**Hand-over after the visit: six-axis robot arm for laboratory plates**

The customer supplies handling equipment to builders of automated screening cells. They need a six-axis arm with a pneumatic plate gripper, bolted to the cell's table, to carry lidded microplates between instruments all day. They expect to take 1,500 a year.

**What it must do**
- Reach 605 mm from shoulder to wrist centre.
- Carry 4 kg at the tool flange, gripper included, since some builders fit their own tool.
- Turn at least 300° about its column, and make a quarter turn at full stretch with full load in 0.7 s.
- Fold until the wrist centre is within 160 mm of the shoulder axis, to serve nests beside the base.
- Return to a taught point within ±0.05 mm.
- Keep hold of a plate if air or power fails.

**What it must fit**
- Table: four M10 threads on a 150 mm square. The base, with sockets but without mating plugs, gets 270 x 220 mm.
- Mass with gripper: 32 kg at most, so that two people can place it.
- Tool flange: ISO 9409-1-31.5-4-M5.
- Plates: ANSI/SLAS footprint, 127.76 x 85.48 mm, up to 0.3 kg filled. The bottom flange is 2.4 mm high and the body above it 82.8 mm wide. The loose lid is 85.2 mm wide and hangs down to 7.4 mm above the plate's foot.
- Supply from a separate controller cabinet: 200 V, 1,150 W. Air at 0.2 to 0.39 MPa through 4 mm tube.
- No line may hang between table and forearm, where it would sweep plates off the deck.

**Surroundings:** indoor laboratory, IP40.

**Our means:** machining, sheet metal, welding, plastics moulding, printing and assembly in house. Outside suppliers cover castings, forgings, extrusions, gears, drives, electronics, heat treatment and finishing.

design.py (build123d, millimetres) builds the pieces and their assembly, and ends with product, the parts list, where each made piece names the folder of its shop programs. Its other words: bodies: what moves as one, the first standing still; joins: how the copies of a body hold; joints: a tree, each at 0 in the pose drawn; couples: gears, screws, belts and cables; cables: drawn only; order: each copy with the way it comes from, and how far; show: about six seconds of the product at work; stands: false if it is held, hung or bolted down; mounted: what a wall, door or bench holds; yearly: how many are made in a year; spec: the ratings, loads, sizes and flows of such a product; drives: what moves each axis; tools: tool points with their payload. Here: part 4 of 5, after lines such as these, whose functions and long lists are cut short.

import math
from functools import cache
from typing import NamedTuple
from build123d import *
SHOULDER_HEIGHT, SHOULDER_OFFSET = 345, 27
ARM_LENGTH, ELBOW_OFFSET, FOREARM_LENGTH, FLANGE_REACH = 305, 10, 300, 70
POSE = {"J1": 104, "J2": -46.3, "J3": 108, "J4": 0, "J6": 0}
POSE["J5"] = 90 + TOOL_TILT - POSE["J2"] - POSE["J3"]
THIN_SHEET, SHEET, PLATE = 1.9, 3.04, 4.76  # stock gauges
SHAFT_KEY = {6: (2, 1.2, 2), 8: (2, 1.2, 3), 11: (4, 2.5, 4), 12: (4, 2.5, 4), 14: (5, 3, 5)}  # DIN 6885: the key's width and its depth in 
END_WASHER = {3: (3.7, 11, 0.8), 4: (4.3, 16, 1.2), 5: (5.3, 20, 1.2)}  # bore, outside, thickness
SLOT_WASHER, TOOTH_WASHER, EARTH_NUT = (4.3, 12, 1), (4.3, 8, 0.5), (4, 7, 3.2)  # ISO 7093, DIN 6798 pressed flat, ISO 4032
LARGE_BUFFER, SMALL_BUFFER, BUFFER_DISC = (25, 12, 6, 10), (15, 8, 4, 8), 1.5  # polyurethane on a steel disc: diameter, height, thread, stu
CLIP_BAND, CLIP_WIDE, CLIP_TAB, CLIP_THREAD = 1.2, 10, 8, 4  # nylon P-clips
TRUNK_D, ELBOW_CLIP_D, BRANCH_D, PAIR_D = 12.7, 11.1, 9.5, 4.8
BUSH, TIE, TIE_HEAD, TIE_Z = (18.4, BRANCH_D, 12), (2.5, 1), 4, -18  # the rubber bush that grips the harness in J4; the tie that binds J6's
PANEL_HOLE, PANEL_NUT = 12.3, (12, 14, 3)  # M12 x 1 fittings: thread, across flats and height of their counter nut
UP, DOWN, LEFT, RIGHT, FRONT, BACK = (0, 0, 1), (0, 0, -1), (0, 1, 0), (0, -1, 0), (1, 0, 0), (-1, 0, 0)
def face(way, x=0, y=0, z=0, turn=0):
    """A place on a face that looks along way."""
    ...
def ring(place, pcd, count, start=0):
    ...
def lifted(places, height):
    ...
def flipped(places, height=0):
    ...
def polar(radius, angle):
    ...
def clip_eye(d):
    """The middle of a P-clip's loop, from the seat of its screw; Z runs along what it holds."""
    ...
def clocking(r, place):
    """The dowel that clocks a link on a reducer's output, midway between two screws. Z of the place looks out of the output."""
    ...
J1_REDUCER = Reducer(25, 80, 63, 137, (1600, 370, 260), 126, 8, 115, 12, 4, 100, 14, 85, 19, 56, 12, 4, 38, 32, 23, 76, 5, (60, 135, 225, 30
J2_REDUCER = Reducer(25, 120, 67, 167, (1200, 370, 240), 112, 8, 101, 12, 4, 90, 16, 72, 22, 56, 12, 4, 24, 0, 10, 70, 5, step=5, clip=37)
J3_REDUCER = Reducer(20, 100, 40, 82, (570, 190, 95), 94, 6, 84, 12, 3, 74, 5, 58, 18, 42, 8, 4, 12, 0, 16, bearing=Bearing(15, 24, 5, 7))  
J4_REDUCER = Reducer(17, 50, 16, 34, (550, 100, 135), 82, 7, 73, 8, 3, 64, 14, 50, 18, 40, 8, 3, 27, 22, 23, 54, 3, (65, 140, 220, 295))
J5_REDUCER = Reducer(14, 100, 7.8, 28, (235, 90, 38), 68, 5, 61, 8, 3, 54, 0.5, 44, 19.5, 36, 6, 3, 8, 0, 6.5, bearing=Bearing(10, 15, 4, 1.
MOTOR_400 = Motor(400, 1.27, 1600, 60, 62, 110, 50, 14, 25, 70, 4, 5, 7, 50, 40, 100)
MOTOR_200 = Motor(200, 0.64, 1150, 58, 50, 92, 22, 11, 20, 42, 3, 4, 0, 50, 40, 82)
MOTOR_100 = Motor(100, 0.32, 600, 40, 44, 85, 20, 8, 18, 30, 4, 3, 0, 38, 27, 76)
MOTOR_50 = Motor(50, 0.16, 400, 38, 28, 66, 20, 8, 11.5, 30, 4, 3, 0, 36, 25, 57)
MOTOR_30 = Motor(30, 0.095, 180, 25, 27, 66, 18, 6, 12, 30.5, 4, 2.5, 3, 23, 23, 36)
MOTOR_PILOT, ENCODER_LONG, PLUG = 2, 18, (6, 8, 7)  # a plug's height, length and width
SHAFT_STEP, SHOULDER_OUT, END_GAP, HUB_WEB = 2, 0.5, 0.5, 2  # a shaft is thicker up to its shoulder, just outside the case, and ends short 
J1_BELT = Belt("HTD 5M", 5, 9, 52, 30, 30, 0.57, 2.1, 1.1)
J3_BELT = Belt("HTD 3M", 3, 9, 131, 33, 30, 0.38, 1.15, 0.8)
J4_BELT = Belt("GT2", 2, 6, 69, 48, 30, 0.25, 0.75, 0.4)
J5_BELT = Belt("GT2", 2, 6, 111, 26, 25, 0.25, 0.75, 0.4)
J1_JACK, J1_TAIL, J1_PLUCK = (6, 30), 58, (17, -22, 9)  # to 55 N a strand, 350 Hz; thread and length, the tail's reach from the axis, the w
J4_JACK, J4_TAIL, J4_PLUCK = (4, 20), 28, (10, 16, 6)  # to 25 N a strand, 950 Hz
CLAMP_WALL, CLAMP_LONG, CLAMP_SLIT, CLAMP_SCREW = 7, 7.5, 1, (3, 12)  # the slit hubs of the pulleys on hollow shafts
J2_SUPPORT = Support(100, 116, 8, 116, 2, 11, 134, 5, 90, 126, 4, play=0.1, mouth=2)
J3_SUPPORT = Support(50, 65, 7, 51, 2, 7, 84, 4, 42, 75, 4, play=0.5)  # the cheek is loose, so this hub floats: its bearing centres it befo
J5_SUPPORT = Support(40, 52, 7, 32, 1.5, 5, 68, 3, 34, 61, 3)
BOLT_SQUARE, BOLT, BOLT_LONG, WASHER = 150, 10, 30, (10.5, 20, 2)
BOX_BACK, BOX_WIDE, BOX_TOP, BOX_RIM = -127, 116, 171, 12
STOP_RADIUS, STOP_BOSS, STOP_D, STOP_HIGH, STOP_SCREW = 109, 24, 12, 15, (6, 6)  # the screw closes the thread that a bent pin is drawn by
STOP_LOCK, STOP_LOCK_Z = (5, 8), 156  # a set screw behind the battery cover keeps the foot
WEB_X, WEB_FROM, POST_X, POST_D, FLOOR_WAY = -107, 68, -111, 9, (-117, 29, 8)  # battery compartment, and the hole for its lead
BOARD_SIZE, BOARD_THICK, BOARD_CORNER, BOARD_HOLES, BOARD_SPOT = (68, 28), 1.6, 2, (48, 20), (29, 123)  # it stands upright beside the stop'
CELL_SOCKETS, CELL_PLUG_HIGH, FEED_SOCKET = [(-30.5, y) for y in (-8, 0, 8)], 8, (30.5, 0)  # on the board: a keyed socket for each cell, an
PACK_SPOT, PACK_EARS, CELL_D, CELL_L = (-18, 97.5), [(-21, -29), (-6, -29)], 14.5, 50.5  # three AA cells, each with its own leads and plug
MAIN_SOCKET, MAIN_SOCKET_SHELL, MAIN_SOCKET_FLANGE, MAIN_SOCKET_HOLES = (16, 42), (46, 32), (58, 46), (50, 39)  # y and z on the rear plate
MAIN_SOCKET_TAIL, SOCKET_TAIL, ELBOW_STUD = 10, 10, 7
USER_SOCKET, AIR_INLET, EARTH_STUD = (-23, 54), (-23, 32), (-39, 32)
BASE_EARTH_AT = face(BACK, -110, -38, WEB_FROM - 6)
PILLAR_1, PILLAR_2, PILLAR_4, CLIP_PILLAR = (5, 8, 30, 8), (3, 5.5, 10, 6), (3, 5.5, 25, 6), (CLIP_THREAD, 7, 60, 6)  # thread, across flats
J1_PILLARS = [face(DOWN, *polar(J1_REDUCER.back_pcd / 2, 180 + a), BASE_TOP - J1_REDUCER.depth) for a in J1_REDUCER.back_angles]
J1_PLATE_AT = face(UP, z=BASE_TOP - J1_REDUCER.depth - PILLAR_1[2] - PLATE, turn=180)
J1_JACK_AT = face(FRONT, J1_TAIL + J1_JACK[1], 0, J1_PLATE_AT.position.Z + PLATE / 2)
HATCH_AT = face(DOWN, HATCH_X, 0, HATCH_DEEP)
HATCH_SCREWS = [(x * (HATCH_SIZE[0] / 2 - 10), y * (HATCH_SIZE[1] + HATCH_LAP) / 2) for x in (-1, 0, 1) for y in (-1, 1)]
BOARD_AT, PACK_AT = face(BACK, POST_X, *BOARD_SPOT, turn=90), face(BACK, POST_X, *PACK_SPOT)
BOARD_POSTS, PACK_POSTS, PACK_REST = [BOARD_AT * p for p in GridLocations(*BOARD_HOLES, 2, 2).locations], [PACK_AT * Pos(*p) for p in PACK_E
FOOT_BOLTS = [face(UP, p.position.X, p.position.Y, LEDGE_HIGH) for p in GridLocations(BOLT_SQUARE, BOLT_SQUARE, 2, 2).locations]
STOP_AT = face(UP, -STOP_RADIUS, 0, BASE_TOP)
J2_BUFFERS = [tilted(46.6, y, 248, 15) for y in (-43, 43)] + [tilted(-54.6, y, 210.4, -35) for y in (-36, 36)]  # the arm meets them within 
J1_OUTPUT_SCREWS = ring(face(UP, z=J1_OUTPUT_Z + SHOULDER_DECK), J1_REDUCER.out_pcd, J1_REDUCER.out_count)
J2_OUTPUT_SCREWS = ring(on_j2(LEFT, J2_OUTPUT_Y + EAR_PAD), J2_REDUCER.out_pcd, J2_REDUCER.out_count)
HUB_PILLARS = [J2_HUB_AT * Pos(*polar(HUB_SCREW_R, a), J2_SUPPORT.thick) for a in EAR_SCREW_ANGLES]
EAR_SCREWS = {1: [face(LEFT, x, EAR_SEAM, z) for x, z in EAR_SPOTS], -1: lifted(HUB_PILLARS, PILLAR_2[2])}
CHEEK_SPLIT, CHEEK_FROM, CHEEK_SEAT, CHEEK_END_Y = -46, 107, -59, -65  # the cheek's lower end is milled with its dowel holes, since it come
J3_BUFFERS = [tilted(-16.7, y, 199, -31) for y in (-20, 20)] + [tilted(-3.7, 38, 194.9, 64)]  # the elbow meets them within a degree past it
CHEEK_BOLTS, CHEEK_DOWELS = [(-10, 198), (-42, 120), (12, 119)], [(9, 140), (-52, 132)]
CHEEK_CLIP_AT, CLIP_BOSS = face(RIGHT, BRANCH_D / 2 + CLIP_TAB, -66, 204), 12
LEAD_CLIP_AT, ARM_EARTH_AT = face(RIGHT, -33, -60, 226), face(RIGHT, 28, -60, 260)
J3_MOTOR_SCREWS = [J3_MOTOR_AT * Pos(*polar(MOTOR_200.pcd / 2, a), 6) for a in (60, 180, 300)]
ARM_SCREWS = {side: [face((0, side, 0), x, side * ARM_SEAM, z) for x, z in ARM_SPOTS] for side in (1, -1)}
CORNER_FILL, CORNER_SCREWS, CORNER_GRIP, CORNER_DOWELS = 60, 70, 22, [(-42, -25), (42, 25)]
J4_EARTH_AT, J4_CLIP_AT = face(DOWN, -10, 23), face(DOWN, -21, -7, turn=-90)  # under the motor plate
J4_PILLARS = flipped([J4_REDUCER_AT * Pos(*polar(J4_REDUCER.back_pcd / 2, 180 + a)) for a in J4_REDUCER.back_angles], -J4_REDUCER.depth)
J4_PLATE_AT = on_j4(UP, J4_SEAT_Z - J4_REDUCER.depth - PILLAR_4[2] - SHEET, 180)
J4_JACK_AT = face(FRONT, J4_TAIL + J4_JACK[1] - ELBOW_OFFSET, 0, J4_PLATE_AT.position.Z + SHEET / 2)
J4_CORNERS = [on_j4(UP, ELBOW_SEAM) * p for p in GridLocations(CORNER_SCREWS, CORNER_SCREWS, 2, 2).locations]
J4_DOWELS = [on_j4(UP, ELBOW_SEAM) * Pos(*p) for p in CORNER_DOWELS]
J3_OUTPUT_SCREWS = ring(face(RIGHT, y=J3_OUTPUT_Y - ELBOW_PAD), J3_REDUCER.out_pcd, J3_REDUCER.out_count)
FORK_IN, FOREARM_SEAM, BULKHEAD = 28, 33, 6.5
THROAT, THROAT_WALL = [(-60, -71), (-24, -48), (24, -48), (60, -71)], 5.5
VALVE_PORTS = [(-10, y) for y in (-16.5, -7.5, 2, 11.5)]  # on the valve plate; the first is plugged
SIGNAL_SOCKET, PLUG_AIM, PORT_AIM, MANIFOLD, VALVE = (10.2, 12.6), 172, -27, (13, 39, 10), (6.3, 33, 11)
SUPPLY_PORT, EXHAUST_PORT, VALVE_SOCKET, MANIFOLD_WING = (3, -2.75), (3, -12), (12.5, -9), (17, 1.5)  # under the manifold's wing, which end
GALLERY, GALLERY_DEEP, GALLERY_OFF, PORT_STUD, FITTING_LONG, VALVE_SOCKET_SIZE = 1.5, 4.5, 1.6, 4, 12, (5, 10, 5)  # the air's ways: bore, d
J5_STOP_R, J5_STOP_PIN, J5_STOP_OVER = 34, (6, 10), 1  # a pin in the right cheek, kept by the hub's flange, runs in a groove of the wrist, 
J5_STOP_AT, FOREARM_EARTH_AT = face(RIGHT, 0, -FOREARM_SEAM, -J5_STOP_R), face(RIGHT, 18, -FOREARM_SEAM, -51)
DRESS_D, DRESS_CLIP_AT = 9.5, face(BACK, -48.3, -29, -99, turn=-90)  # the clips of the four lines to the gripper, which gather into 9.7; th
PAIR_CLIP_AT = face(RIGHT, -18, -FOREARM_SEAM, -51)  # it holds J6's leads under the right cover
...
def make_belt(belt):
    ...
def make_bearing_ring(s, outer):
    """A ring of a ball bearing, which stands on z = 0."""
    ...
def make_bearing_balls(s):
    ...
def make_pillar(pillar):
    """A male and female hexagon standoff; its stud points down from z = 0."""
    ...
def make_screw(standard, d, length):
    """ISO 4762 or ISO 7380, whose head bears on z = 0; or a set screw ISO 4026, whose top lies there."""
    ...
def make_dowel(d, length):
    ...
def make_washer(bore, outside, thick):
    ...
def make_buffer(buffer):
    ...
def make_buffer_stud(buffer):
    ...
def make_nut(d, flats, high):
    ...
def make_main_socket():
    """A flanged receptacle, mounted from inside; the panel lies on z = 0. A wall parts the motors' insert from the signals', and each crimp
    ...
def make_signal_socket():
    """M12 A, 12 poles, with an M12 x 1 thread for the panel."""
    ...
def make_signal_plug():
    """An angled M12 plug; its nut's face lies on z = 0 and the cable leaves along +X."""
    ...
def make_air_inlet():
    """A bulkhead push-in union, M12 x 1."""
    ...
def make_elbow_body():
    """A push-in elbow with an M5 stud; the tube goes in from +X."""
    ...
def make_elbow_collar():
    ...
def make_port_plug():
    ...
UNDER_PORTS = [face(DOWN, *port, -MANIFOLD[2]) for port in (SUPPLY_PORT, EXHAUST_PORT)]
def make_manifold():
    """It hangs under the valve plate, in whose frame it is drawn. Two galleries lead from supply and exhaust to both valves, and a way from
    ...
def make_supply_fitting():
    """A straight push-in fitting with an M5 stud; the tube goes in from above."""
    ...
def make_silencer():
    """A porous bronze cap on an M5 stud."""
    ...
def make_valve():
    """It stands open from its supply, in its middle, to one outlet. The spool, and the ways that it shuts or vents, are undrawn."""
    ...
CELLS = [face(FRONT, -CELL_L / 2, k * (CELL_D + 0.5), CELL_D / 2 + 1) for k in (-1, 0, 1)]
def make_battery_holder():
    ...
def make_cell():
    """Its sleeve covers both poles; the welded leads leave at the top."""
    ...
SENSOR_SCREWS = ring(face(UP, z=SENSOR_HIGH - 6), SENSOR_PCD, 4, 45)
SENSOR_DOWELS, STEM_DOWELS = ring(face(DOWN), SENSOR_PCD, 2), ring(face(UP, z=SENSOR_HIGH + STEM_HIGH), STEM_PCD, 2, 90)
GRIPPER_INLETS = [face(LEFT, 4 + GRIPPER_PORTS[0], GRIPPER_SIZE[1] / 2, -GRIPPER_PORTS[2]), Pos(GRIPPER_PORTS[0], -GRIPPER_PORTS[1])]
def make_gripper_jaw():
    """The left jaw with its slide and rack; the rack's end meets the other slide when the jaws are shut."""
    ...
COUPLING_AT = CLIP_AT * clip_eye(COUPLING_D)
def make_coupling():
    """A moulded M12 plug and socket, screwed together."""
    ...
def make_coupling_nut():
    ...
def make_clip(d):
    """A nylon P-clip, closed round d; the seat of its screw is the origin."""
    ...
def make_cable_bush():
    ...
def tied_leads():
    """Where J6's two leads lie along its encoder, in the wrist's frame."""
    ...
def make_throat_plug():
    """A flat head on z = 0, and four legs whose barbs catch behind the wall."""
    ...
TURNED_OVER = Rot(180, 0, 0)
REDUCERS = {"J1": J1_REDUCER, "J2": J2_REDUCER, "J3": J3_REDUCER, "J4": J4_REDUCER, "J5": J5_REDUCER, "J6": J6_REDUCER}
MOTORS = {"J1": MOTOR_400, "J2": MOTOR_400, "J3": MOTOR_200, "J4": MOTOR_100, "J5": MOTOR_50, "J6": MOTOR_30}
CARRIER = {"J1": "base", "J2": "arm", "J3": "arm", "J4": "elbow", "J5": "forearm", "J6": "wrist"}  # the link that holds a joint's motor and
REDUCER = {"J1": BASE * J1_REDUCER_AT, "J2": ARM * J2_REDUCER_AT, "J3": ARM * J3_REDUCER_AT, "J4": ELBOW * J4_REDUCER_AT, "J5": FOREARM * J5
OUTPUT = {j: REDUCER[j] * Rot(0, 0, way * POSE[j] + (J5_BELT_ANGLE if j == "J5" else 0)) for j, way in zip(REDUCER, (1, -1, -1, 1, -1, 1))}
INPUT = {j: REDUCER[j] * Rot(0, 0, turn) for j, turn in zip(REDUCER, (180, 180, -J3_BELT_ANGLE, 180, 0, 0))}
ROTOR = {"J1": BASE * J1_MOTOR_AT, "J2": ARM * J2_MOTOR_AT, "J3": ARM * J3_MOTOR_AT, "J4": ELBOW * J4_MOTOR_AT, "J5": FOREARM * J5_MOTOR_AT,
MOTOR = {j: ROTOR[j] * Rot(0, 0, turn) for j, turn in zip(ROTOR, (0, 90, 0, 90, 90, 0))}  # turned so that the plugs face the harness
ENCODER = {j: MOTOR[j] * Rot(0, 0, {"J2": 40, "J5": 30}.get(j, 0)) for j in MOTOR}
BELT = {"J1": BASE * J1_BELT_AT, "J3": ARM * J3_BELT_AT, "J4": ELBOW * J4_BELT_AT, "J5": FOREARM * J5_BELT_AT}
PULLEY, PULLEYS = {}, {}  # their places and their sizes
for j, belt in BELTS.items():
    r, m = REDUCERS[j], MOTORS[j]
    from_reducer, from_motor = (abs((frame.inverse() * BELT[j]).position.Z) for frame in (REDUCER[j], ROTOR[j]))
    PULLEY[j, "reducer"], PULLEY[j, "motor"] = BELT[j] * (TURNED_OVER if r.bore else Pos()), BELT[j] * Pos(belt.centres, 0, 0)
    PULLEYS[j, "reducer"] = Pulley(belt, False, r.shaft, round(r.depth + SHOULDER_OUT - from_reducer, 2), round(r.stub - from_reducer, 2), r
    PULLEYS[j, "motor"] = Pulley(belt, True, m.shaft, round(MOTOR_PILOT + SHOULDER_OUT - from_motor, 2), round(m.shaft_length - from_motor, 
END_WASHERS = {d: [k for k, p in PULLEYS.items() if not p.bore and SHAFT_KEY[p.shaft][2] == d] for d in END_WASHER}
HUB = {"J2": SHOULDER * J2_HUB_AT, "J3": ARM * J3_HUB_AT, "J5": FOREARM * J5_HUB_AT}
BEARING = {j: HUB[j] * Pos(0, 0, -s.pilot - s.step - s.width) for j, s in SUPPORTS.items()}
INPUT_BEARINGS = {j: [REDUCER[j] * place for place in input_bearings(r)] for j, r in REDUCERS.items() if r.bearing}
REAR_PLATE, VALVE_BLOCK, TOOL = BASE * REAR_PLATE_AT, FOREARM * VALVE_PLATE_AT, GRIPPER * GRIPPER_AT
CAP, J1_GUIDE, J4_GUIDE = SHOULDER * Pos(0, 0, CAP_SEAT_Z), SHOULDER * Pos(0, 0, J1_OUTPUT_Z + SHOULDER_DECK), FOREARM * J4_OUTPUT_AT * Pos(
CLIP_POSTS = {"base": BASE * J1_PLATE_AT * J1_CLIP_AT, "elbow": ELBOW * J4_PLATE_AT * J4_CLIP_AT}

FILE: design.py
CLIPS = {
    **{link: post * Pos(0, 0, CLIP_PILLAR[2]) for link, post in CLIP_POSTS.items()}, "shoulder": HUB["J2"] * HUB_CLIP_AT, "drum": REDUCER["J2"] * clip_threads(J2_REDUCER)[0], "arm": ARM * CHEEK_CLIP_AT,
    "pair": FOREARM * PAIR_CLIP_AT, "forearm": FOREARM * DRESS_CLIP_AT, "flange": FLANGE * ADAPTER_CUTS["clip thread"].places[0],
}
LEAD_CLIPS = [ARM * LEAD_CLIP_AT * Pos(0, 0, 2 * CLIP_BAND * k) * Rot(0, 0, 180 * k) for k in (0, 1)]  # they hold the couplings of the J4 motor's leads, under the right arm cover
LEAD_COUPLINGS = [clip * clip_eye(COUPLING_D) * Rot(180 * k, 0, 0) for k, clip in enumerate(LEAD_CLIPS)]
EARTH_POINTS = {"base": BASE * BASE_EARTH_AT, "shoulder": HUB["J2"] * HUB_EARTH_AT, "arm": ARM * ARM_EARTH_AT, "elbow": ELBOW * J4_PLATE_AT * J4_EARTH_AT, "forearm": FOREARM * FOREARM_EARTH_AT}
STUD_STACK = [REAR_PLATE * on_rear_plate(*EARTH_STUD, -k * (TOOTH_WASHER[2] + EARTH_NUT[2])) * TURNED_OVER for k in (0, 1)]  # one nut fixes the stud, and the other the terminals
BUFFERS = {"J2": [SHOULDER * place for place in J2_BUFFERS], "J3": [ARM * place for place in J3_BUFFERS]}
SENSOR = FLANGE * Pos(0, 0, ADAPTER_THICK)
SOCKETS = [REAR_PLATE * on_rear_plate(*USER_SOCKET), VALVE_BLOCK * Pos(*SIGNAL_SOCKET, SHEET)]
PANEL_NUTS = flipped([REAR_PLATE * on_rear_plate(*spot, 0) for spot in (USER_SOCKET, AIR_INLET)] + [VALVE_BLOCK * Pos(*SIGNAL_SOCKET) * Rot(0, 0, 90)])
SIGNAL_PLUG = SOCKETS[1] * Pos(0, 0, SOCKET_HIGH) * Rot(0, 0, PLUG_AIM)
VALVES = [VALVE_BLOCK * Pos(VALVE_PORTS[0][0], SUPPLY_PORT[1], -MANIFOLD[2]) * Rot(0, 0, turn) * Pos((VALVE[0] - MANIFOLD[0]) / 2, 0) for turn in (0, 180)]
SUPPLY, EXHAUST = (VALVE_BLOCK * port for port in UNDER_PORTS)
VALVE_ELBOWS = [VALVE_BLOCK * Pos(*port, SHEET) * Rot(0, 0, PORT_AIM) for port in VALVE_PORTS[1:]]
TOOL_ELBOWS = [TOOL * GRIPPER_INLETS[0], TOOL * GRIPPER_INLETS[1] * Rot(0, 0, -125), SENSOR * SENSOR_PORT]
SHOES = [GRIPPER * SHOE_AT[side] for side in (1, -1)]
PADS = [shoe * face(RIGHT, 0, SHOE_INNER - SHOE_LEDGE, LEDGE_TOP - PAD_SIZE[1] / 2) for shoe in SHOES]
CLOCKING = {j: OUTPUT[j] * clocking(r, face(UP, z=r.rise))[0] * TURNED_OVER for j, r in REDUCERS.items()}
TOOL_PAIRS = {  # a round dowel locates each piece of the tool, and a diamond pin clocks it; X runs along the line between them
    "Sensor adapter-1": [FLANGE * p for p in ADAPTER_CUTS["sensor dowel holes"].places],
    "Collision sensor stem-1": [SENSOR * p for p in STEM_DOWELS],
    "Gripper case-1": [TOOL * face(UP, *p, turn=90) for p in GRIPPER_DOWELS],
}
JAW_PAIRS = {f"Gripper jaw-{k}": [GRIPPER * p * Pos(0, 0, -PLATE) for p in finger_cuts(side)["dowel holes"].places] for k, side in ((1, 1), (2, -1))}
DOWELS = {  # each is pressed into the piece that is named, and all but J2's stand half out of it; its place is on that piece's face
    "Dowel": [*(("Upper arm-1", ARM * face(RIGHT, x, CHEEK_SPLIT, z)) for x, z in CHEEK_DOWELS), *(("Elbow housing-1", ELBOW * p) for p in J4_DOWELS), ("Shoulder-1", CLOCKING["J1"]), ("Elbow housing-1", CLOCKING["J3"])],
    "Short dowel": [("Shoulder-1", CLOCKING["J2"])],
    "Small dowel": [("Forearm-1", CLOCKING["J4"]), ("Wrist housing-1", CLOCKING["J5"]), *((holder, pair[0]) for holder, pair in TOOL_PAIRS.items())],
    "Diamond pin": [("Tool flange-1", CLOCKING["J6"]), *((holder, pair[1]) for holder, pair in TOOL_PAIRS.items())],
    "Jaw dowel": [(holder, pair[0]) for holder, pair in JAW_PAIRS.items()],
    "Jaw diamond pin": [(holder, pair[1]) for holder, pair in JAW_PAIRS.items()],
}


def pinned(name, size, proud=None, make=make_dowel):
    dowel = make(*size)
    return [place * Pos(0, 0, (proud or size[1] / 2) - size[1]) * dowel for _, place in DOWELS[name]]


class Screws(NamedTuple):
    body: str
    standard: str
    d: float
    length: float
    places: list


def screws(body, d, length, frame, places, standard="ISO4762"):
    return Screws(body, standard, d, length, [frame * place for place in places])


def clip_screw(name, body=None):
    return screws(body or name, CLIP_THREAD, 8, CLIPS[name], [Pos(0, 0, 2 * CLIP_BAND)], "ISO7380")


def earth_screw(link):
    return screws(link, 4, 6, EARTH_POINTS[link], [Pos(0, 0, TOOTH_WASHER[2])], "ISO7380")


def pulley_screw(j, name):
    p, body = PULLEYS[j, name], f"{j} rotor" if name == "motor" else f"{j} input"
    if p.bore:
        return screws(body, *CLAMP_SCREW, PULLEY[j, name], [p.clamp_at])
    d = SHAFT_KEY[p.shaft][2]
    return screws(body, d, 2 * d + 2, PULLEY[j, name], lifted([p.washer_at], END_WASHER[d][2]), "ISO7380" if j == "J5" else "ISO4762")


def shaft_screw(j, length):
    m = MOTORS[j]
    return screws(f"{j} rotor", SHAFT_KEY[m.shaft][2], length, ROTOR[j], [Pos(0, 0, m.shaft_length + HUB_WEB)])


def flange_screws(j, length, from_input=False):
    r = REDUCERS[j]
    return screws(CARRIER[j], r.thread, length, REDUCER[j], ring(face(DOWN) if from_input else face(UP, z=r.flange - r.sunk), r.pcd, r.count))


SCREWS = {  # class 12.9 in the drives, with medium threadlocker like the pillars; in the T6 castings M3 take 1.3 N m and M4 3 N m
    "Foot bolt": screws("base", BOLT, BOLT_LONG, BASE, lifted(FOOT_BOLTS, WASHER[2])),
    "Stop screw": screws("base", *STOP_SCREW, BASE, lifted([STOP_AT], STOP_HIGH), "ISO7380"),  # a low head, which the upper arm's fork passes when it leans right back
    "Stop lock screw": screws("base", *STOP_LOCK, BASE, [face(BACK, -STOP_RADIUS - STOP_FOOT / 2 - STOP_LOCK[1], 0, STOP_LOCK_Z)], "ISO4026"),
    "Connector plate screw": screws("base", 3, 8, REAR_PLATE, CONNECTOR_PLATE_SCREWS, "ISO7380"),
    "Battery cover screw": screws("base", 3, 8, REAR_PLATE, BATTERY_COVER_SCREWS, "ISO7380"),
    "Main socket screw": screws("base", 3, 6, REAR_PLATE, MAIN_SOCKET_SCREWS, "ISO7380"),
    "Earth stud": screws("base", 4, 12, REAR_PLATE, [on_rear_plate(*EARTH_STUD)], "ISO7380"),
    "Hatch screw": screws("base", 3, 8, BASE * HATCH_AT, [Pos(*p, THIN_SHEET) for p in HATCH_SCREWS], "ISO7380"),
    "Board screw": screws("base", 3, 8, BASE, lifted(BOARD_POSTS, BOARD_THICK), "ISO7380"),
    "Battery screw": screws("base", 3, 8, BASE, lifted(PACK_POSTS, 2), "ISO7380"),
    "J1 reducer screw": flange_screws("J1", 16),
    "J1 plate screw": screws("base", 5, 12, BASE, lifted(J1_PILLARS, PILLAR_1[2] + PLATE)),
    "J1 jack screw": screws("base", *J1_JACK, BASE, [J1_JACK_AT], "ISO4026"),
    "J1 motor screw": screws("base", 5, 12, MOTOR["J1"], flipped(motor_screws(MOTOR_400), -MOTOR_400.flange)),
    "J1 output screw": screws("shoulder", 4, 14, SHOULDER, J1_OUTPUT_SCREWS),
    "J1 tube screw": screws("shoulder", 3, 6, J1_GUIDE, J1_TUBE_CUTS["screw holes"].places, "ISO7380"),
    "Cap screw": screws("shoulder", 3, 6, CAP, CAP_SCREWS, "ISO7380"),
    "J2 reducer screw": flange_screws("J2", 16, True),
    "J2 motor screw": screws("arm", 5, 14, MOTOR["J2"], flipped(motor_screws(MOTOR_400), -MOTOR_400.flange)),
    "J2 output screw": screws("shoulder", 4, 16, SHOULDER, J2_OUTPUT_SCREWS),
    "J2 hub screw": screws("shoulder", 4, 12, HUB["J2"], hub_screws(J2_SUPPORT, 45)),
    "J3 reducer screw": flange_screws("J3", 12, True),
    "J3 motor screw": screws("arm", 4, 14, ARM, lifted(J3_MOTOR_SCREWS, SLOT_WASHER[2])),
    "J3 output screw": screws("elbow", 4, 12, ELBOW, J3_OUTPUT_SCREWS),
    "J3 hub screw": screws("arm", 4, 10, HUB["J3"], hub_screws(J3_SUPPORT, 45)),
    "Cheek bolt": screws("arm", 5, 20, ARM, [face(RIGHT, x, CHEEK_SEAT + 1, z) for x, z in CHEEK_BOLTS]),
    "J4 reducer screw": flange_screws("J4", 14),
    "J4 plate screw": screws("elbow", 3, 8, ELBOW, lifted(J4_PILLARS, PILLAR_4[2] + SHEET)),
    "J4 jack screw": screws("elbow", *J4_JACK, ELBOW, [J4_JACK_AT], "ISO4026"),
    "J4 motor screw": screws("elbow", 3, 8, MOTOR["J4"], motor_screws(MOTOR_100, SHEET)),
    "J4 housing screw": screws("elbow", 4, 30, ELBOW, lifted(J4_CORNERS, CORNER_GRIP)),
    "J4 output screw": screws("forearm", 3, 12, FOREARM, J4_OUTPUT_SCREWS),
    "J4 tube screw": screws("forearm", 2.5, 6, J4_GUIDE, J4_TUBE_CUTS["screw holes"].places),
    "J5 reducer screw": flange_screws("J5", 10, True),
    "J5 plate screw": screws("forearm", 3, 8, ROTOR["J5"], [Pos(*p, SHEET) for p in J5_PLATE_SLOTS]),
    "J5 motor screw": screws("forearm", 3, 8, MOTOR["J5"], motor_screws(MOTOR_50, SHEET), "ISO7380"),
    "J5 output screw": screws("wrist", 3, 8, WRIST, J5_OUTPUT_SCREWS),
    "J5 hub screw": screws("forearm", 3, 8, HUB["J5"], hub_screws(J5_SUPPORT, 45)),
    "Valve plate screw": screws("forearm", 2.5, 8, VALVE_BLOCK, VALVE_PLATE_SCREWS),
    "J6 reducer screw": flange_screws("J6", 12),
    "J6 motor screw": screws("wrist", 2.5, 6, MOTOR["J6"], flipped(motor_screws(MOTOR_30), -MOTOR_30.flange)),
    "J6 output screw": screws("flange", 3, 8, FLANGE, FLANGE_CUTS["screw holes"].places),
    "Base clip screw": clip_screw("base"),
    "Shoulder clip screw": clip_screw("shoulder"),
    "Arm clip screw": clip_screw("arm"),
    "Drum clip screw": clip_screw("drum", "arm"),
    "Elbow clip screw": clip_screw("elbow"),
    "Pair clip screw": clip_screw("pair", "forearm"),
    "Forearm clip screw": clip_screw("forearm"),
    "Flange clip screw": clip_screw("flange"),
    "Lead clip screw": screws("arm", CLIP_THREAD, 10, LEAD_CLIPS[1], [Pos(0, 0, 2 * CLIP_BAND)], "ISO7380"),
    **{f"{link.title()} earth screw": earth_screw(link) for link in EARTH_POINTS},
    **{f"{j} {name} pulley screw": pulley_screw(j, name) for j, name in PULLEYS},
    "J2 shaft screw": shaft_screw("J2", 12),
    "J6 shaft screw": shaft_screw("J6", 6),
    "Left shoulder cover screw": screws("shoulder", 3, 10, SHOULDER, lifted(EAR_SCREWS[1], COVER_FLOOR)),
    "Right shoulder cover screw": screws("shoulder", 3, 8, SHOULDER, lifted(EAR_SCREWS[-1], COVER_FLOOR)),
    "Left arm cover screw": screws("arm", 3, 10, ARM, lifted(ARM_SCREWS[1], COVER_FLOOR)),
    "Right arm cover screw": screws("arm", 3, 10, ARM, lifted(ARM_SCREWS[-1], COVER_FLOOR)),
    "Left forearm cover screw": screws("forearm", 2.5, 8, FOREARM, lifted(FOREARM_SCREWS[1], COVER_FLOOR)),
    "Right forearm cover screw": screws("forearm", 2.5, 8, FOREARM, lifted(FOREARM_SCREWS[-1], COVER_FLOOR)),
    "Adapter screw": screws("flange", 5, 10, FLANGE, ADAPTER_CUTS["screw holes"].places),
    "Sensor screw": screws("flange", 3, 20, SENSOR, SENSOR_SCREWS),
    "Stem screw": screws("flange", 4, 12, GRIPPER, BRACKET_CUTS["stem holes"].places),
    "Gripper screw": screws("flange", 4, 12, GRIPPER, BRACKET_CUTS["gripper holes"].places[:2]),
    "Clip screw": screws("flange", CLIP_THREAD, 12, GRIPPER, lifted([CLIP_AT], 2 * CLIP_BAND), "ISO7380"),
    "Left finger screw": screws("left jaw", 3, 12, GRIPPER, finger_cuts(1)["jaw holes"].places),
    "Right finger screw": screws("right jaw", 3, 12, GRIPPER, finger_cuts(-1)["jaw holes"].places),
    "Left shoe screw": screws("left jaw", 2.5, 8, SHOES[0], [Pos(0, 0, SHOE_WEB)], "ISO7380"),
    "Right shoe screw": screws("right jaw", 2.5, 8, SHOES[1], [Pos(0, 0, SHOE_WEB)], "ISO7380"),
}


def input_rings(j, outer):
    race = make_bearing_ring(REDUCERS[j].bearing, outer)
    return [place * race for place in INPUT_BEARINGS[j]]


def input_balls(j):
    balls = make_bearing_balls(REDUCERS[j].bearing)
    return [place * balls for place in INPUT_BEARINGS[j]]


def end_washers(d):
    washer = make_washer(*END_WASHER[d])
    return [PULLEY[k] * PULLEYS[k].washer_at * washer for k in END_WASHERS[d]]


def screwed(name):
    s = SCREWS[name]
    return [place * make_screw(s.standard, s.d, s.length) for place in s.places]


# ================================================================ harness but for the tubes from the forearm to the gripper
# The plugs and ring terminals at the cables' ends are left undrawn
# No jacketed cable passes a joint. Each line is a twist of loose, fine-stranded ETFE cores, 0.7 to 1.5 thick, and the bundle slides in a greased sleeve; cores and sleeve are undrawn
# Each joint twists only the slack between two clamps: J1 580 mm, J3 450, J4 900 and J5 250
BEND, TRUNK_BEND, PAIR_BEND = 3.2, 16, 10.5  # bend radius of a line in its diameters; of the trunk's middle; of the middle of J6's pair
POWER, FEEDBACK, SIGNAL, AIR, EARTH = "orange rubber", "green rubber", "grey rubber", "blue plastic", "yellow rubber"

LINES = {  # diameter, colour, and place across and up the bundle; the lines that pass J4 lie together
    "J1 power": (3.6, POWER, None), "J1 encoder": (2.8, FEEDBACK, None),
    "J2 power": (3.6, POWER, (1.6, 6.2)), "J2 encoder": (2.8, FEEDBACK, (-3.9, 5.1)),
    "J3 power": (3.2, POWER, (-4.9, 2.2)), "J3 encoder": (2.8, FEEDBACK, (-1.6, 6.6)),
    "J4 power": (2.8, POWER, (4.2, 3)), "J4 encoder": (2.8, FEEDBACK, (4.9, 0.3)),
    "J5 power": (2.8, POWER, (2.1, 0.8)), "J5 encoder": (2.8, FEEDBACK, (-0.3, -0.6)),
    "J6 power": (2.8, POWER, (-1.7, -3.1)), "J6 encoder": (2.8, FEEDBACK, (3, -1.9)),
    "valves": (2.2, SIGNAL, (1.7, 3.3)), "air": (TUBE_D, AIR, (-1.3, 2.6)), "user": (3.2, SIGNAL, (-3.3, -0.5)), "earth": (2.4, EARTH, (0.9, -3.5)),
}
WITH_J2, WITH_J4, WRIST_ONLY = (0, 1.8), (0.7, 0.5), (0, 0)  # the bundle's middle, as lines leave it
# At J2 the bundle lies still in the hub, bends away behind the motor's stator, and rolls in a U along the drum's wall; the U moves half as far as the arm
HUB_R, LOOP_R, LOOP_Y, LOOP_AT = 34, 53, -38.5, 72 + POSE["J2"] / 2
J3_LOOP_R, J3_LOOP_Y = 43, -76  # J3's slack lies in a loop over its hub, under the right arm cover
# J4's slack lies in a loose coil in the elbow's back: its middle, radius and pitch, and its length in sixths of a turn
COIL_AT, COIL_R, COIL_PITCH, COIL_STEPS = (0, 16, -10), 42, 11, 16
CELL_LEAD = 1


def on(link, *point):
    """A corner of a cable's way: its body and its place."""
    return "flange" if link == "gripper" else link, (FRAMES[link] * Pos(*point)).position


def round_j2(link, radius, angle, y):
    """A corner at an angle about J2, from the link's top toward its front."""
    z, x = polar(radius, angle)
    return on(link, x + SHOULDER_OFFSET, y, z + SHOULDER_HEIGHT) if link == "shoulder" else on(link, x, y, z)


def end_at(body, place, way, lead):
    """The last two corners of a cable that ends at a place, and leaves it along way."""
    return [(body, (place * Pos(Vector(way).normalized() * lead)).position), (body, place.position)]


def bundled(trunk, slots, leg, link, bend=0):
    """The corners of one cable of a bundle. Its slot at each corner counts across and up the bundle, and across is the link's X on the given leg. With bend, the cables share their arcs' centres."""
    ways = [(b[1] - a[1]).normalized() for a, b in zip(trunk, trunk[1:])]

    def carried(sides, old, new):
        return [side - (old + new) * (side.dot(new) / (1 + old.dot(new))) for side in sides]

    up = ways[leg].cross(Plane(FRAMES[link]).x_dir).normalized()
    sides = [up.cross(ways[leg]), up]
    for k in range(leg, 0, -1):
        sides = carried(sides, ways[k], ways[k - 1])
    corners = []
    for (body, point, *own), slot, old, new in zip(trunk, slots, ways[:1] + ways, ways + ways[-1:]):
        shift, inward = sides[0] * slot[0] + sides[1] * slot[1], new - old * old.dot(new)
        radius = [(own[0] if own else bend) - shift.dot(inward.normalized())] if bend and inward.length > 0.01 else []
        corners.append((body, point + shift - old * (shift.dot(new) / (1 + old.dot(new))), *radius))
        sides = carried(sides, old, new)
    return corners


def cable(d, finish, corners, free=False):
    """A cable that runs straight from corner to corner, and round each in an arc: of the corner's own radius, or else a tight one in the arm, and as wide a one as there is room for where it hangs free."""
    ways = [(b[1] - a[1]).normalized() for a, b in zip(corners, corners[1:])]
    through = [[*corners[0][:2], ways[0]]]
    halves = [0, *(math.radians(old.get_angle(new)) / 2 for old, new in zip(ways, ways[1:])), 0]
    widest = [0.95 * (b[1] - a[1]).length / max(math.tan(p) + math.tan(q), 0.01) for a, b, p, q in zip(corners, corners[1:], halves, halves[1:])]
    for (body, point, *own), old, new, half, *room in zip(corners[1:], ways, ways[1:], halves[1:], widest, widest[1:]):
        radius = own[0] if own else max(BEND * d, min(room) if free else 0)
        reach = radius * math.tan(half)
        middle = [[body, point + (new - old).normalized() * radius * (1 / math.cos(half) - 1), (old + new).normalized()]] if half > 0.6 else []
        through += [[body, point - old * reach, old], *middle, [body, point + new * reach, new]] if half > 0.02 else [[body, point, (old + new).normalized()]]
    return {"d": d, "finish": finish, "through": [*through, [*corners[-1][:2], ways[-1]]]}


def clipped(name, link, d, *alongs):
    """Corners before and behind a clip."""
    return [(link, (CLIPS[name] * clip_eye(d) * Pos(0, 0, along)).position) for along in alongs]


def plugged(j, k, way, lead):
    """The end of a cable in a motor's plug."""
    return end_at(CARRIER[j], ENCODER[j] * plug_at(MOTORS[j], k) * Pos(way[0] * PLUG[0] / 2, way[1] * PLUG[1] / 2, 0), way, lead)


def ring_terminal(link, place, angle, lead, rise=0.5):
    """The end of an earth lead under a screw or nut."""
    return end_at(link, place * Rot(0, 0, angle) * Pos(TOOTH_WASHER[1] / 2, 0, 1), (1, 0, rise), lead)


SOCKET_BACK = BOX_BACK + MAIN_SOCKET_TAIL
COIL = [(*on("elbow", COIL_AT[0] + x, COIL_AT[1] - COIL_PITCH * k / 6, COIL_AT[2] + z), COIL_R - 2) for k in range(COIL_STEPS) for x, z in [polar(COIL_R / math.cos(math.radians(30)), -60 * k)]]
J3_LOOP = [(*on("arm", x * J3_LOOP_R, J3_LOOP_Y, ARM_LENGTH + z * J3_LOOP_R), bend) for x, z, bend in ((1, -0.7, 36), (1, 1, 36), (-1, 1, 24), (-1, 0, 18), (0, 0, TRUNK_BEND))]
TRUNK = {  # the stretches of the bundle's way, each with the bundle's middle
    "socket": (WITH_J2, [on("base", -103, *MAIN_SOCKET)]),
    "base": (WITH_J2, [on("base", -72, 41, 48), *clipped("base", "base", TRUNK_D, 30, 0, -58)]),  # round the J1 motor
    "J1": (WITH_J2, [on("base", 70, -30, 46), on("base", 12, -70, 34), on("base", -4, -34, 27), on("base", 0, 0, 27), on("shoulder", 0, 0, 213.5)]),  # a slack loop on the base's floor, and up the axis
    "ear": (WITH_J2, [on("shoulder", 0, -82.5, 211), on("shoulder", 7, -82.5, 248), *clipped("shoulder", "shoulder", TRUNK_D, -22)]),
    "hub clip": (WITH_J2, clipped("shoulder", "shoulder", TRUNK_D, 0)),
    "J2": (WITH_J2, [
        round_j2("shoulder", HUB_R, J2_ENTRY, (SHOULDER.inverse() * CLIPS["shoulder"] * clip_eye(TRUNK_D)).position.Y), round_j2("shoulder", HUB_R, J2_ENTRY, LOOP_Y - 3),
        *(round_j2("shoulder", LOOP_R + 3, J2_ENTRY - angle, LOOP_Y) for angle in (42, 92)), *(round_j2("shoulder", LOOP_R + 3, LOOP_AT, y) for y in (LOOP_Y, 16)),
    ]),
    "drum clip": (WITH_J2, clipped("drum", "arm", TRUNK_D, -27, 0, 25)),
    "neck": (WITH_J4, [on("arm", -56, 15, -23), on("arm", -56, 15, 26), on("arm", -32, 0, 74)]),
    "cheek": (WITH_J4, [on("arm", -14, -36, 104), on("arm", -14, -59, 143)]),
    "arm": (WRIST_ONLY, clipped("arm", "arm", BRANCH_D, -24)),
    "arm clip": (WRIST_ONLY, clipped("arm", "arm", BRANCH_D, 0)),
    "cover": (WRIST_ONLY, clipped("arm", "arm", BRANCH_D, 22)),
    "J3": (WITH_J4, [*J3_LOOP, on("elbow", 0, 20.5, 0), *clipped("elbow", "elbow", ELBOW_CLIP_D, 27)]),
    "elbow clip": (WITH_J4, clipped("elbow", "elbow", ELBOW_CLIP_D, 0)),
    "J4": (WRIST_ONLY, [*clipped("elbow", "elbow", ELBOW_CLIP_D, -24), *COIL, on("elbow", -26, -6, 24), on("elbow", -ELBOW_OFFSET, 0, 40), on("forearm", 0, 0, -128)]),
    "forearm": (WRIST_ONLY, [on("forearm", 0, 0, -106)]),
}
PAIR = [  # J6's leads: out through the right cheek, a slack loop over the J5 hub, and in along its axis to the tie
    on("forearm", -22, -36.6, -84), *clipped("pair", "forearm", PAIR_D, -14, 0, 12), on("forearm", -28, -42, -20),
    *(on("forearm", x, -42, z) for x, z in ((-26, 26), (26, 26), (26, -26), (0, -26), (0, 0))), on("wrist", 0, tied_leads()[0][1], 0), on("wrist", 0, tied_leads()[0][1], TIE_Z),
]
# The lines to the gripper lie flat over the forearm's edge, run along its right side, and hang in a loop under the wrist. Of their 660 mm between the clips, J5 and a whole turn of J6 take up to 610
DRESS = [
    *clipped("forearm", "forearm", DRESS_D, 9, -8), on("forearm", -47.5, -48, -110.5), on("forearm", -33, -55, -108), on("forearm", -8, -56.5, -98), on("forearm", 0, -56.5, -60), on("forearm", 0, -56.5, 14),
    on("wrist", -6, -57, 50), on("wrist", 24, -66, 110), on("wrist", 116, -70, 110), on("wrist", 98, -40, 52), on("wrist", 40, 36, 52), on("wrist", -6, 40, 60), on("wrist", -42, 28, 56), on("wrist", -44, -16, 52),  # round the wrist's nose
    *clipped("flange", "flange", DRESS_D, -22, 0, 20), on("gripper", 28, -54, 42),
]
DRESS_FLAT, DRESS_WRAP = (2, 3), slice(-9, -5)  # the corners where the lines lie side by side; the points of the nose's turn that have a spiral wrap


def harness():
    def inside(line, first, last):
        """A line's corners from one stretch of the trunk to another."""
        names, (across, up) = list(TRUNK), LINES[line][2]
        stretch, slots, trunk = zip(*[(k, (across - middle[0], up - middle[1]), corner) for k, (middle, corners) in enumerate(TRUNK.values()) for corner in corners])
        corners = bundled(trunk, slots, stretch.index(names.index("ear")) - 1, "shoulder", TRUNK_BEND)
        return [corner for corner, k in zip(corners, stretch) if names.index(first) <= k <= names.index(last)]

    def outside(across, up):
        square, flat = (across * TUBE_D / 2, up * TUBE_D / 2), (0, up * (2 - across) * TUBE_D / 2)
        return bundled(DRESS, [flat if k in DRESS_FLAT else square for k in range(len(DRESS))], 0, "forearm")

    def line(name, *ways):
        return cable(*LINES[name][:2], [corner for way in ways for corner in way])

    def contact(y, z, lead=13):
        """Where a cable leaves the main socket: the motors' insert lies to the right of its middle, and the signals' to the left."""
        return end_at("base", BASE * Pos(SOCKET_BACK, MAIN_SOCKET[0] + y, MAIN_SOCKET[1] + z), FRONT, lead)[::-1]

    def from_socket(name, y, z, last, *ways):
        return line(name, contact(y, z), inside(name, "base", last), *ways)

    def to_j2(k):
        return [round_j2("arm", 48, 255, 6 - 5 * k), round_j2("arm", 44, 305, 4 - 5 * k), round_j2("arm", 38, -6 - 8 * k, 4 - 5 * k), round_j2("arm", 36, -6 - 8 * k, -36), *plugged("J2", k, RIGHT, 21 + 5 * k)]

    def coupled(k, end, lead):
        return end_at("arm", Pos(toward(ARM, UP) * end * COUPLING_L / 2) * Pos(LEAD_COUPLINGS[k].position), toward(ARM, UP) * end, lead)

    def from_coupling(k):
        return [*coupled(k, 1, 20 - 6 * k)[::-1], on("arm", 14, -81, 254 - 4 * k)]

    def to_j4(k):
        return [on("elbow", 31 - 3 * k, 18, 58 + 3 * k), on("elbow", 26 - 3 * k, -22, 54), *plugged("J4", k, LEFT, 22)]

    def to_wrist(k):
        x, y = tied_leads()[k]
        pair = bundled(PAIR, [(x, 0)] * len(PAIR), len(PAIR) - 2, "wrist", PAIR_BEND)
        return [on("forearm", -14 - 4 * k, -12, -88), *pair, on("wrist", x, y, -35), on("wrist", 14, 3 * k - 6, -35), on("wrist", 28, 3 * k - 2, -20), *plugged("J6", k, FRONT, 13.5 - 3 * k)]

    def earth(link, angle, lead=10, rise=0.5):
        return ring_terminal(link, EARTH_POINTS[link], angle, lead, rise)

    def spur(clip, *ways):
        """It is crimped on the earth line in a clip."""
        return line("earth", inside("earth", clip, clip), *ways)

    def tube(fitting, body, lead):
        return end_at(body, fitting * Pos(ELBOW_REACH, 0, ELBOW_HIGH), FRONT, lead)

    def from_valve(k):
        """A tube's loop, which lies low on the forearm and passes behind the plug."""
        x, z = -52.6 - TUBE_D * (k % 2), -120 + TUBE_D * (k // 2)
        return [*tube(VALVE_ELBOWS[k], "forearm", 35 - 2 * k)[::-1], on("forearm", x, 42 - 3 * k, z - 4), on("forearm", x, 4, z)]

    def from_cell(k, pole):
        top, socket = PACK_AT * CELLS[k] * Pos(0, 0, CELL_L), BOARD_AT * Pos(*CELL_SOCKETS[k], BOARD_THICK + CELL_PLUG_HIGH) * Pos(0, pole)
        x, y, z = BOX_BACK + 2, socket.position.Y, top.position.Z + pole
        return [on("base", x + 0.5, top.position.Y, z), on("base", x, y, z), *end_at("base", BASE * socket, UP, socket.position.X - x)]

    def round_gripper(z):
        return [on("gripper", 68, -42, z), on("gripper", 84, 2, z - 1), on("gripper", 68, 44, z - 2)]

    coupling, feed, wrap = GRIPPER * COUPLING_AT, BASE * BOARD_AT * Pos(*FEED_SOCKET, BOARD_THICK + 2), cable(TUBE_D, "black plastic", DRESS, True)
    return [
        line("J1 power", contact(-16, -9, 8), plugged("J1", 0, FRONT, 8)),
        line("J1 encoder", contact(5, -11, 8), plugged("J1", 1, FRONT, 8)),
        from_socket("J2 power", -8, 9, "drum clip", to_j2(0)),
        from_socket("J2 encoder", 16, 10, "drum clip", to_j2(1)),
        from_socket("J3 power", -8, -9, "neck", plugged("J3", 0, FRONT, 18)),
        from_socket("J3 encoder", 16, 3, "neck", plugged("J3", 1, FRONT, 18)),
        from_socket("J4 power", -8, 0, "cheek", coupled(0, -1, 16)),
        from_socket("J4 encoder", 16, -4, "cheek", coupled(1, -1, 12)),
        line("J4 power", from_coupling(0), inside("J4 power", "J3", "elbow clip"), to_j4(0)),
        line("J4 encoder", from_coupling(1), inside("J4 encoder", "J3", "elbow clip"), to_j4(1)),
        from_socket("J5 power", -16, 0, "J4", [on("forearm", 0, -2, -112)], plugged("J5", 0, RIGHT, 9)),
        from_socket("J5 encoder", 16, -11, "J4", [on("forearm", -1, -1, -112)], plugged("J5", 1, RIGHT, 8)),
        from_socket("J6 power", -16, 9, "forearm", to_wrist(0)),
        from_socket("J6 encoder", 5, 3, "forearm", to_wrist(1)),
        from_socket("valves", 5, -4, "forearm", end_at("forearm", VALVE_BLOCK * Pos(*VALVE_SOCKET, -MANIFOLD[2] - VALVE_SOCKET_SIZE[2]), DOWN, 14)),
        line("air", end_at("base", REAR_PLATE * on_rear_plate(*AIR_INLET, THIN_SHEET - SOCKET_TAIL), DOWN, 20)[::-1], inside("air", "base", "J4"), end_at("forearm", SUPPLY * Pos(0, 0, FITTING_LONG), UP, 20)),
        line("user", end_at("base", SOCKETS[0] * Pos(0, 0, -SOCKET_TAIL), DOWN, 20)[::-1], inside("user", "base", "forearm"), end_at("forearm", SOCKETS[1] * Pos(0, 0, -SOCKET_TAIL), DOWN, 10)),
        line("earth", contact(-20, 4, 10), [on("base", -107, -22, 43)], ring_terminal("base", STUD_STACK[1], 30, 7, 1.5)),
        line("earth", ring_terminal("base", STUD_STACK[1], 90, 7)[::-1], earth("base", 90, 7)),
        line("earth", earth("base", 0, 24, 0.1)[::-1], inside("earth", "base", "forearm"), [on("forearm", -5, -14, -92), on("forearm", -6, -40, -78)], earth("forearm", 230, 12)),
        spur("hub clip", [round_j2("shoulder", 66, J2_ENTRY, -82)], earth("shoulder", -80, 12)),
        spur("arm clip", [on("arm", 2, -70, 226), on("arm", 24, -66, 240)], earth("arm", 270, 8)),
        spur("elbow clip", [on("elbow", 30, 22, 54), on("elbow", 24, -16, 82)], earth("elbow", 180, 12, 1.5)),
        *[cable(CELL_LEAD, finish, from_cell(k, pole)) for k in range(len(CELLS)) for pole, finish in ((1, "red rubber"), (-1, "black rubber"))],
        cable(3, SIGNAL, [("base", feed.position), on("base", *FLOOR_WAY[:2], WEB_FROM + 10), on("base", *FLOOR_WAY[:2], WEB_FROM - 6), on("base", -92, 44, 56), on("base", -90, 17, 52), contact(5, 10)[0]]),
        cable(TUBE_D, "black plastic", from_valve(0) + outside(1, -1) + round_gripper(42) + [on("gripper", 14, 46, 40), *tube(TOOL_ELBOWS[2], "flange", 10)], True),
        cable(TUBE_D, "black plastic", from_valve(1) + outside(-1, -1) + round_gripper(36)[:2] + tube(TOOL_ELBOWS[0], "flange", 24), True),
        cable(TUBE_D, "black plastic", from_valve(2) + outside(1, 1)[:-1] + tube(TOOL_ELBOWS[1], "flange", 14), True),
        cable(4, "black rubber", [*end_at("forearm", SIGNAL_PLUG * Pos(PLUG_REACH, 0, PLUG_OUTLET), FRONT, 5)[::-1], *outside(-1, 1), *round_gripper(46), *end_at("flange", coupling * Pos(0, 0, COUPLING_L / 2), UP, 19)], True),
        wrap | {"d": DRESS_D + 2, "through": [point for point in wrap["through"] if point[0] == "wrist"][DRESS_WRAP]},
        cable(2, "black rubber", end_at("flange", coupling * Pos(1, 0, -COUPLING_L / 2), DOWN, 14)[::-1] + end_at("flange", TOOL * Pos(-2, -GRIPPER_SIZE[1] / 2, -10), RIGHT, 10)),
        cable(2, "black rubber", end_at("flange", coupling * Pos(-1, 0, -COUPLING_L / 2), DOWN, 12)[::-1] + end_at("flange", SENSOR * face(RIGHT, 0, -SENSOR_D / 2, 8), UP, 12)),
    ]


if __name__ == "__main__":
    washer, panel_nut, cell, trunk_clip, dress_clip, cable_clip = make_washer(*WASHER), make_nut(*PANEL_NUT), make_cell(), make_clip(TRUNK_D), make_clip(DRESS_D), make_clip(COUPLING_D)
    slot_washer, tooth_washer, earth_nut, coupling, coupling_nut = make_washer(*SLOT_WASHER), make_washer(*TOOTH_WASHER), make_nut(*EARTH_NUT), make_coupling(), make_coupling_nut()
    large_buffer, large_stud, small_buffer, small_stud = make_buffer(LARGE_BUFFER), make_buffer_stud(LARGE_BUFFER), make_buffer(SMALL_BUFFER), make_buffer_stud(SMALL_BUFFER)
    long_pillar, cover_pillar, short_pillar, clip_pillar, socket, valve = make_pillar(PILLAR_1), make_pillar(PILLAR_2), make_pillar(PILLAR_4), make_pillar(CLIP_PILLAR), make_signal_socket(), make_valve()
    fitting, collar, jaw, shoe, pad = make_elbow_body(), make_elbow_collar(), make_gripper_jaw(), make_finger_shoe(), make_finger_pad()
    assembly = Compound(children=[
        BASE * make_base(),  # Base-1
        *[BASE * place * washer for place in FOOT_BOLTS],  # Foot washer
        BASE * STOP_AT * make_stop_pin(),  # Stop pin-1
        REAR_PLATE * make_connector_plate(),  # Connector plate-1
        REAR_PLATE * make_battery_cover(),  # Battery cover-1
        BASE * HATCH_AT * make_hatch(),  # Hatch-1
        REAR_PLATE * on_rear_plate(*MAIN_SOCKET, 0) * make_main_socket(),  # Main socket-1
        *[place * socket for place in SOCKETS],  # Signal socket
        REAR_PLATE * on_rear_plate(*AIR_INLET) * make_air_inlet(),  # Air inlet-1
        *[place * panel_nut for place in PANEL_NUTS],  # Panel nut
        *[place * earth_nut for place in lifted(STUD_STACK, TOOTH_WASHER[2])],  # Earth nut
        *[place * tooth_washer for place in STUD_STACK + list(EARTH_POINTS.values())],  # Toothed washer
        BASE * BOARD_AT * make_battery_board(),  # Battery board-1
        BASE * PACK_AT * make_battery_holder(),  # Battery holder-1
        *[BASE * PACK_AT * place * cell for place in CELLS],  # Backup cell
        REDUCER["J1"] * make_reducer_housing(J1_REDUCER),  # J1 reducer housing-1
        REDUCER["J1"] * make_reducer_rollers(J1_REDUCER),  # J1 crossed rollers-1
        REDUCER["J1"] * make_reducer_seal(J1_REDUCER),  # J1 lip seal-1
        OUTPUT["J1"] * make_reducer_output(J1_REDUCER),  # J1 flexspline-1
        INPUT["J1"] * make_wave_generator(J1_REDUCER),  # J1 wave generator-1
        MOTOR["J1"] * make_motor_stator(MOTOR_400),  # J1 stator-1
        ROTOR["J1"] * make_motor_rotor(MOTOR_400),  # J1 rotor-1
        MOTOR["J1"] * make_motor_brake(MOTOR_400),  # J1 brake-1
        ENCODER["J1"] * make_motor_encoder(MOTOR_400),  # J1 encoder-1
        PULLEY["J1", "reducer"] * make_pulley(PULLEYS["J1", "reducer"]),  # J1 reducer pulley-1
        PULLEY["J1", "motor"] * make_pulley(PULLEYS["J1", "motor"]),  # J1 motor pulley-1
        BELT["J1"] * make_belt(J1_BELT),  # J1 belt-1
        *[BASE * place * long_pillar for place in J1_PILLARS],  # J1 pillar
        BASE * J1_PLATE_AT * make_j1_motor_plate(),  # J1 motor plate-1
        *[post * clip_pillar for post in CLIP_POSTS.values()],  # Clip pillar
        *[CLIPS[name] * trunk_clip for name in ("base", "shoulder", "drum")],  # Trunk clip
        CLIPS["arm"] * make_clip(BRANCH_D),  # Branch clip-1
        SHOULDER * make_shoulder(),  # Shoulder-1
        J1_GUIDE * make_j1_guide_tube(),  # J1 guide tube-1
        CAP * make_shoulder_cap(),  # Shoulder cap-1
        *[place * large_buffer for place in BUFFERS["J2"]],  # J2 buffer
        *[place * large_stud for place in BUFFERS["J2"]],  # J2 buffer stud
        SHOULDER * make_left_shoulder_cover(),  # Left shoulder cover-1
        SHOULDER * make_right_shoulder_cover(),  # Right shoulder cover-1
        *[SHOULDER * place * cover_pillar for place in HUB_PILLARS],  # Cover pillar
        REDUCER["J2"] * make_reducer_housing(J2_REDUCER, MOTOR_400),  # J2 reducer housing-1
        REDUCER["J2"] * make_reducer_rollers(J2_REDUCER),  # J2 crossed rollers-1
        REDUCER["J2"] * make_reducer_seal(J2_REDUCER),  # J2 lip seal-1
        OUTPUT["J2"] * make_reducer_output(J2_REDUCER, MOTOR_400),  # J2 flexspline-1
        INPUT["J2"] * make_wave_generator(J2_REDUCER, MOTOR_400),  # J2 wave generator-1
        MOTOR["J2"] * make_motor_stator(MOTOR_400),  # J2 stator-1
        ROTOR["J2"] * make_motor_rotor(MOTOR_400),  # J2 rotor-1
        MOTOR["J2"] * make_motor_brake(MOTOR_400),  # J2 brake-1
        ENCODER["J2"] * make_motor_encoder(MOTOR_400),  # J2 encoder-1
        HUB["J2"] * make_j2_hub(),  # J2 hub-1
        BEARING["J2"] * make_bearing_ring(J2_SUPPORT, outer=True),  # J2 bearing outer ring-1
        BEARING["J2"] * make_bearing_ring(J2_SUPPORT, outer=False),  # J2 bearing inner ring-1
        BEARING["J2"] * make_bearing_balls(J2_SUPPORT),  # J2 bearing balls-1
        ARM * make_upper_arm(),  # Upper arm-1
        ARM * make_arm_cheek(),  # Arm cheek-1
        ARM * make_left_arm_cover(),  # Left arm cover-1
        ARM * make_right_arm_cover(),  # Right arm cover-1
        *[place * small_buffer for place in BUFFERS["J3"]],  # J3 buffer
        *[place * small_stud for place in BUFFERS["J3"]],  # J3 buffer stud
        *[ARM * place * slot_washer for place in J3_MOTOR_SCREWS],  # Slot washer
        LEAD_COUPLINGS[0] * coupling,  # Power coupling-1
        LEAD_COUPLINGS[0] * coupling_nut,  # Power coupling nut-1
        REDUCER["J3"] * make_reducer_housing(J3_REDUCER),  # J3 reducer housing-1
        REDUCER["J3"] * make_reducer_rollers(J3_REDUCER),  # J3 crossed rollers-1
        REDUCER["J3"] * make_reducer_seal(J3_REDUCER),  # J3 lip seal-1
        OUTPUT["J3"] * make_reducer_output(J3_REDUCER),  # J3 flexspline-1
        INPUT["J3"] * make_wave_generator(J3_REDUCER),  # J3 wave generator-1
        *input_rings("J3", outer=True),  # J3 input bearing outer ring
        *input_rings("J3", outer=False),  # J3 input bearing inner ring
        *input_balls("J3"),  # J3 input bearing balls
        MOTOR["J3"] * make_motor_stator(MOTOR_200),  # J3 stator-1
        ROTOR["J3"] * make_motor_rotor(MOTOR_200),  # J3 rotor-1
        MOTOR["J3"] * make_motor_brake(MOTOR_200),  # J3 brake-1
        ENCODER["J3"] * make_motor_encoder(MOTOR_200),  # J3 encoder-1
        PULLEY["J3", "reducer"] * make_pulley(PULLEYS["J3", "reducer"]),  # J3 reducer pulley-1
        PULLEY["J3", "motor"] * make_pulley(PULLEYS["J3", "motor"]),  # J3 motor pulley-1
        BELT["J3"] * make_belt(J3_BELT),  # J3 belt-1
        HUB["J3"] * make_j3_hub(),  # J3 hub-1
        BEARING["J3"] * make_bearing_ring(J3_SUPPORT, outer=True),  # J3 bearing outer ring-1
        BEARING["J3"] * make_bearing_ring(J3_SUPPORT, outer=False),  # J3 bearing inner ring-1
        BEARING["J3"] * make_bearing_balls(J3_SUPPORT),  # J3 bearing balls-1
        ELBOW * make_elbow_housing(),  # Elbow housing-1
        ELBOW * make_j4_housing(),  # J4 housing-1
        REDUCER["J4"] * make_reducer_housing(J4_REDUCER),  # J4 reducer housing-1
        REDUCER["J4"] * make_reducer_rollers(J4_REDUCER),  # J4 crossed rollers-1
        REDUCER["J4"] * make_reducer_seal(J4_REDUCER),  # J4 lip seal-1
        OUTPUT["J4"] * make_reducer_output(J4_REDUCER),  # J4 flexspline-1
        INPUT["J4"] * make_wave_generator(J4_REDUCER),  # J4 wave generator-1
        MOTOR["J4"] * make_motor_stator(MOTOR_100),  # J4 stator-1
        ROTOR["J4"] * make_motor_rotor(MOTOR_100),  # J4 rotor-1
        MOTOR["J4"] * make_motor_brake(MOTOR_100),  # J4 brake-1

        ENCODER["J4"] * make_motor_encoder(MOTOR_100),  # J4 encoder-1
        PULLEY["J4", "reducer"] * make_pulley(PULLEYS["J4", "reducer"]),  # J4 reducer pulley-1
        PULLEY["J4", "motor"] * make_pulley(PULLEYS["J4", "motor"]),  # J4 motor pulley-1
        BELT["J4"] * make_belt(J4_BELT),  # J4 belt-1
        *[ELBOW * place * short_pillar for place in J4_PILLARS],  # J4 pillar
        ELBOW * J4_PLATE_AT * make_j4_motor_plate(),  # J4 motor plate-1
        CLIPS["elbow"] * make_clip(ELBOW_CLIP_D),  # Elbow clip-1
        FOREARM * make_forearm(),  # Forearm-1
        J4_GUIDE * make_j4_guide_tube(),  # J4 guide tube-1
        FOREARM * Pos(0, 0, THROAT[1][1]) * make_throat_plug(),  # Throat plug-1
        J4_GUIDE * Pos(0, 0, -BULKHEAD) * make_cable_bush(),  # Cable bush-1
        FOREARM * make_left_forearm_cover(),  # Left forearm cover-1
        FOREARM * make_right_forearm_cover(),  # Right forearm cover-1
        VALVE_BLOCK * make_valve_plate(),  # Valve plate-1
        VALVE_BLOCK * make_manifold(),  # Valve manifold-1
        *[place * valve for place in VALVES],  # Solenoid valve
        SUPPLY * make_supply_fitting(),  # Supply fitting-1
        EXHAUST * make_silencer(),  # Silencer-1
        VALVE_BLOCK * Pos(*VALVE_PORTS[0], SHEET) * make_port_plug(),  # Port plug-1
        *[place * fitting for place in VALVE_ELBOWS],  # Valve elbow
        *[place * collar for place in VALVE_ELBOWS],  # Valve elbow collar
        SIGNAL_PLUG * make_signal_plug(),  # Signal plug-1
        CLIPS["pair"] * make_clip(PAIR_D),  # Pair clip-1
        *[CLIPS[link] * dress_clip for link in ("forearm", "flange")],  # Dress clip
        FOREARM * J5_STOP_AT * Pos(0, 0, -J5_STOP_PIN[1]) * make_dowel(*J5_STOP_PIN),  # J5 stop pin-1
        REDUCER["J5"] * make_reducer_housing(J5_REDUCER),  # J5 reducer housing-1
        REDUCER["J5"] * make_reducer_rollers(J5_REDUCER),  # J5 crossed rollers-1
        REDUCER["J5"] * make_reducer_seal(J5_REDUCER),  # J5 lip seal-1
        OUTPUT["J5"] * make_reducer_output(J5_REDUCER),  # J5 flexspline-1
        INPUT["J5"] * make_wave_generator(J5_REDUCER),  # J5 wave generator-1
        *input_rings("J5", outer=True),  # J5 input bearing outer ring
        *input_rings("J5", outer=False),  # J5 input bearing inner ring
        *input_balls("J5"),  # J5 input bearing balls
        MOTOR["J5"] * make_motor_stator(MOTOR_50),  # J5 stator-1
        ROTOR["J5"] * make_motor_rotor(MOTOR_50),  # J5 rotor-1
        MOTOR["J5"] * make_motor_brake(MOTOR_50),  # J5 brake-1
        ENCODER["J5"] * make_motor_encoder(MOTOR_50),  # J5 encoder-1
        PULLEY["J5", "reducer"] * make_pulley(PULLEYS["J5", "reducer"]),  # J5 reducer pulley-1
        PULLEY["J5", "motor"] * make_pulley(PULLEYS["J5", "motor"]),  # J5 motor pulley-1
        BELT["J5"] * make_belt(J5_BELT),  # J5 belt-1
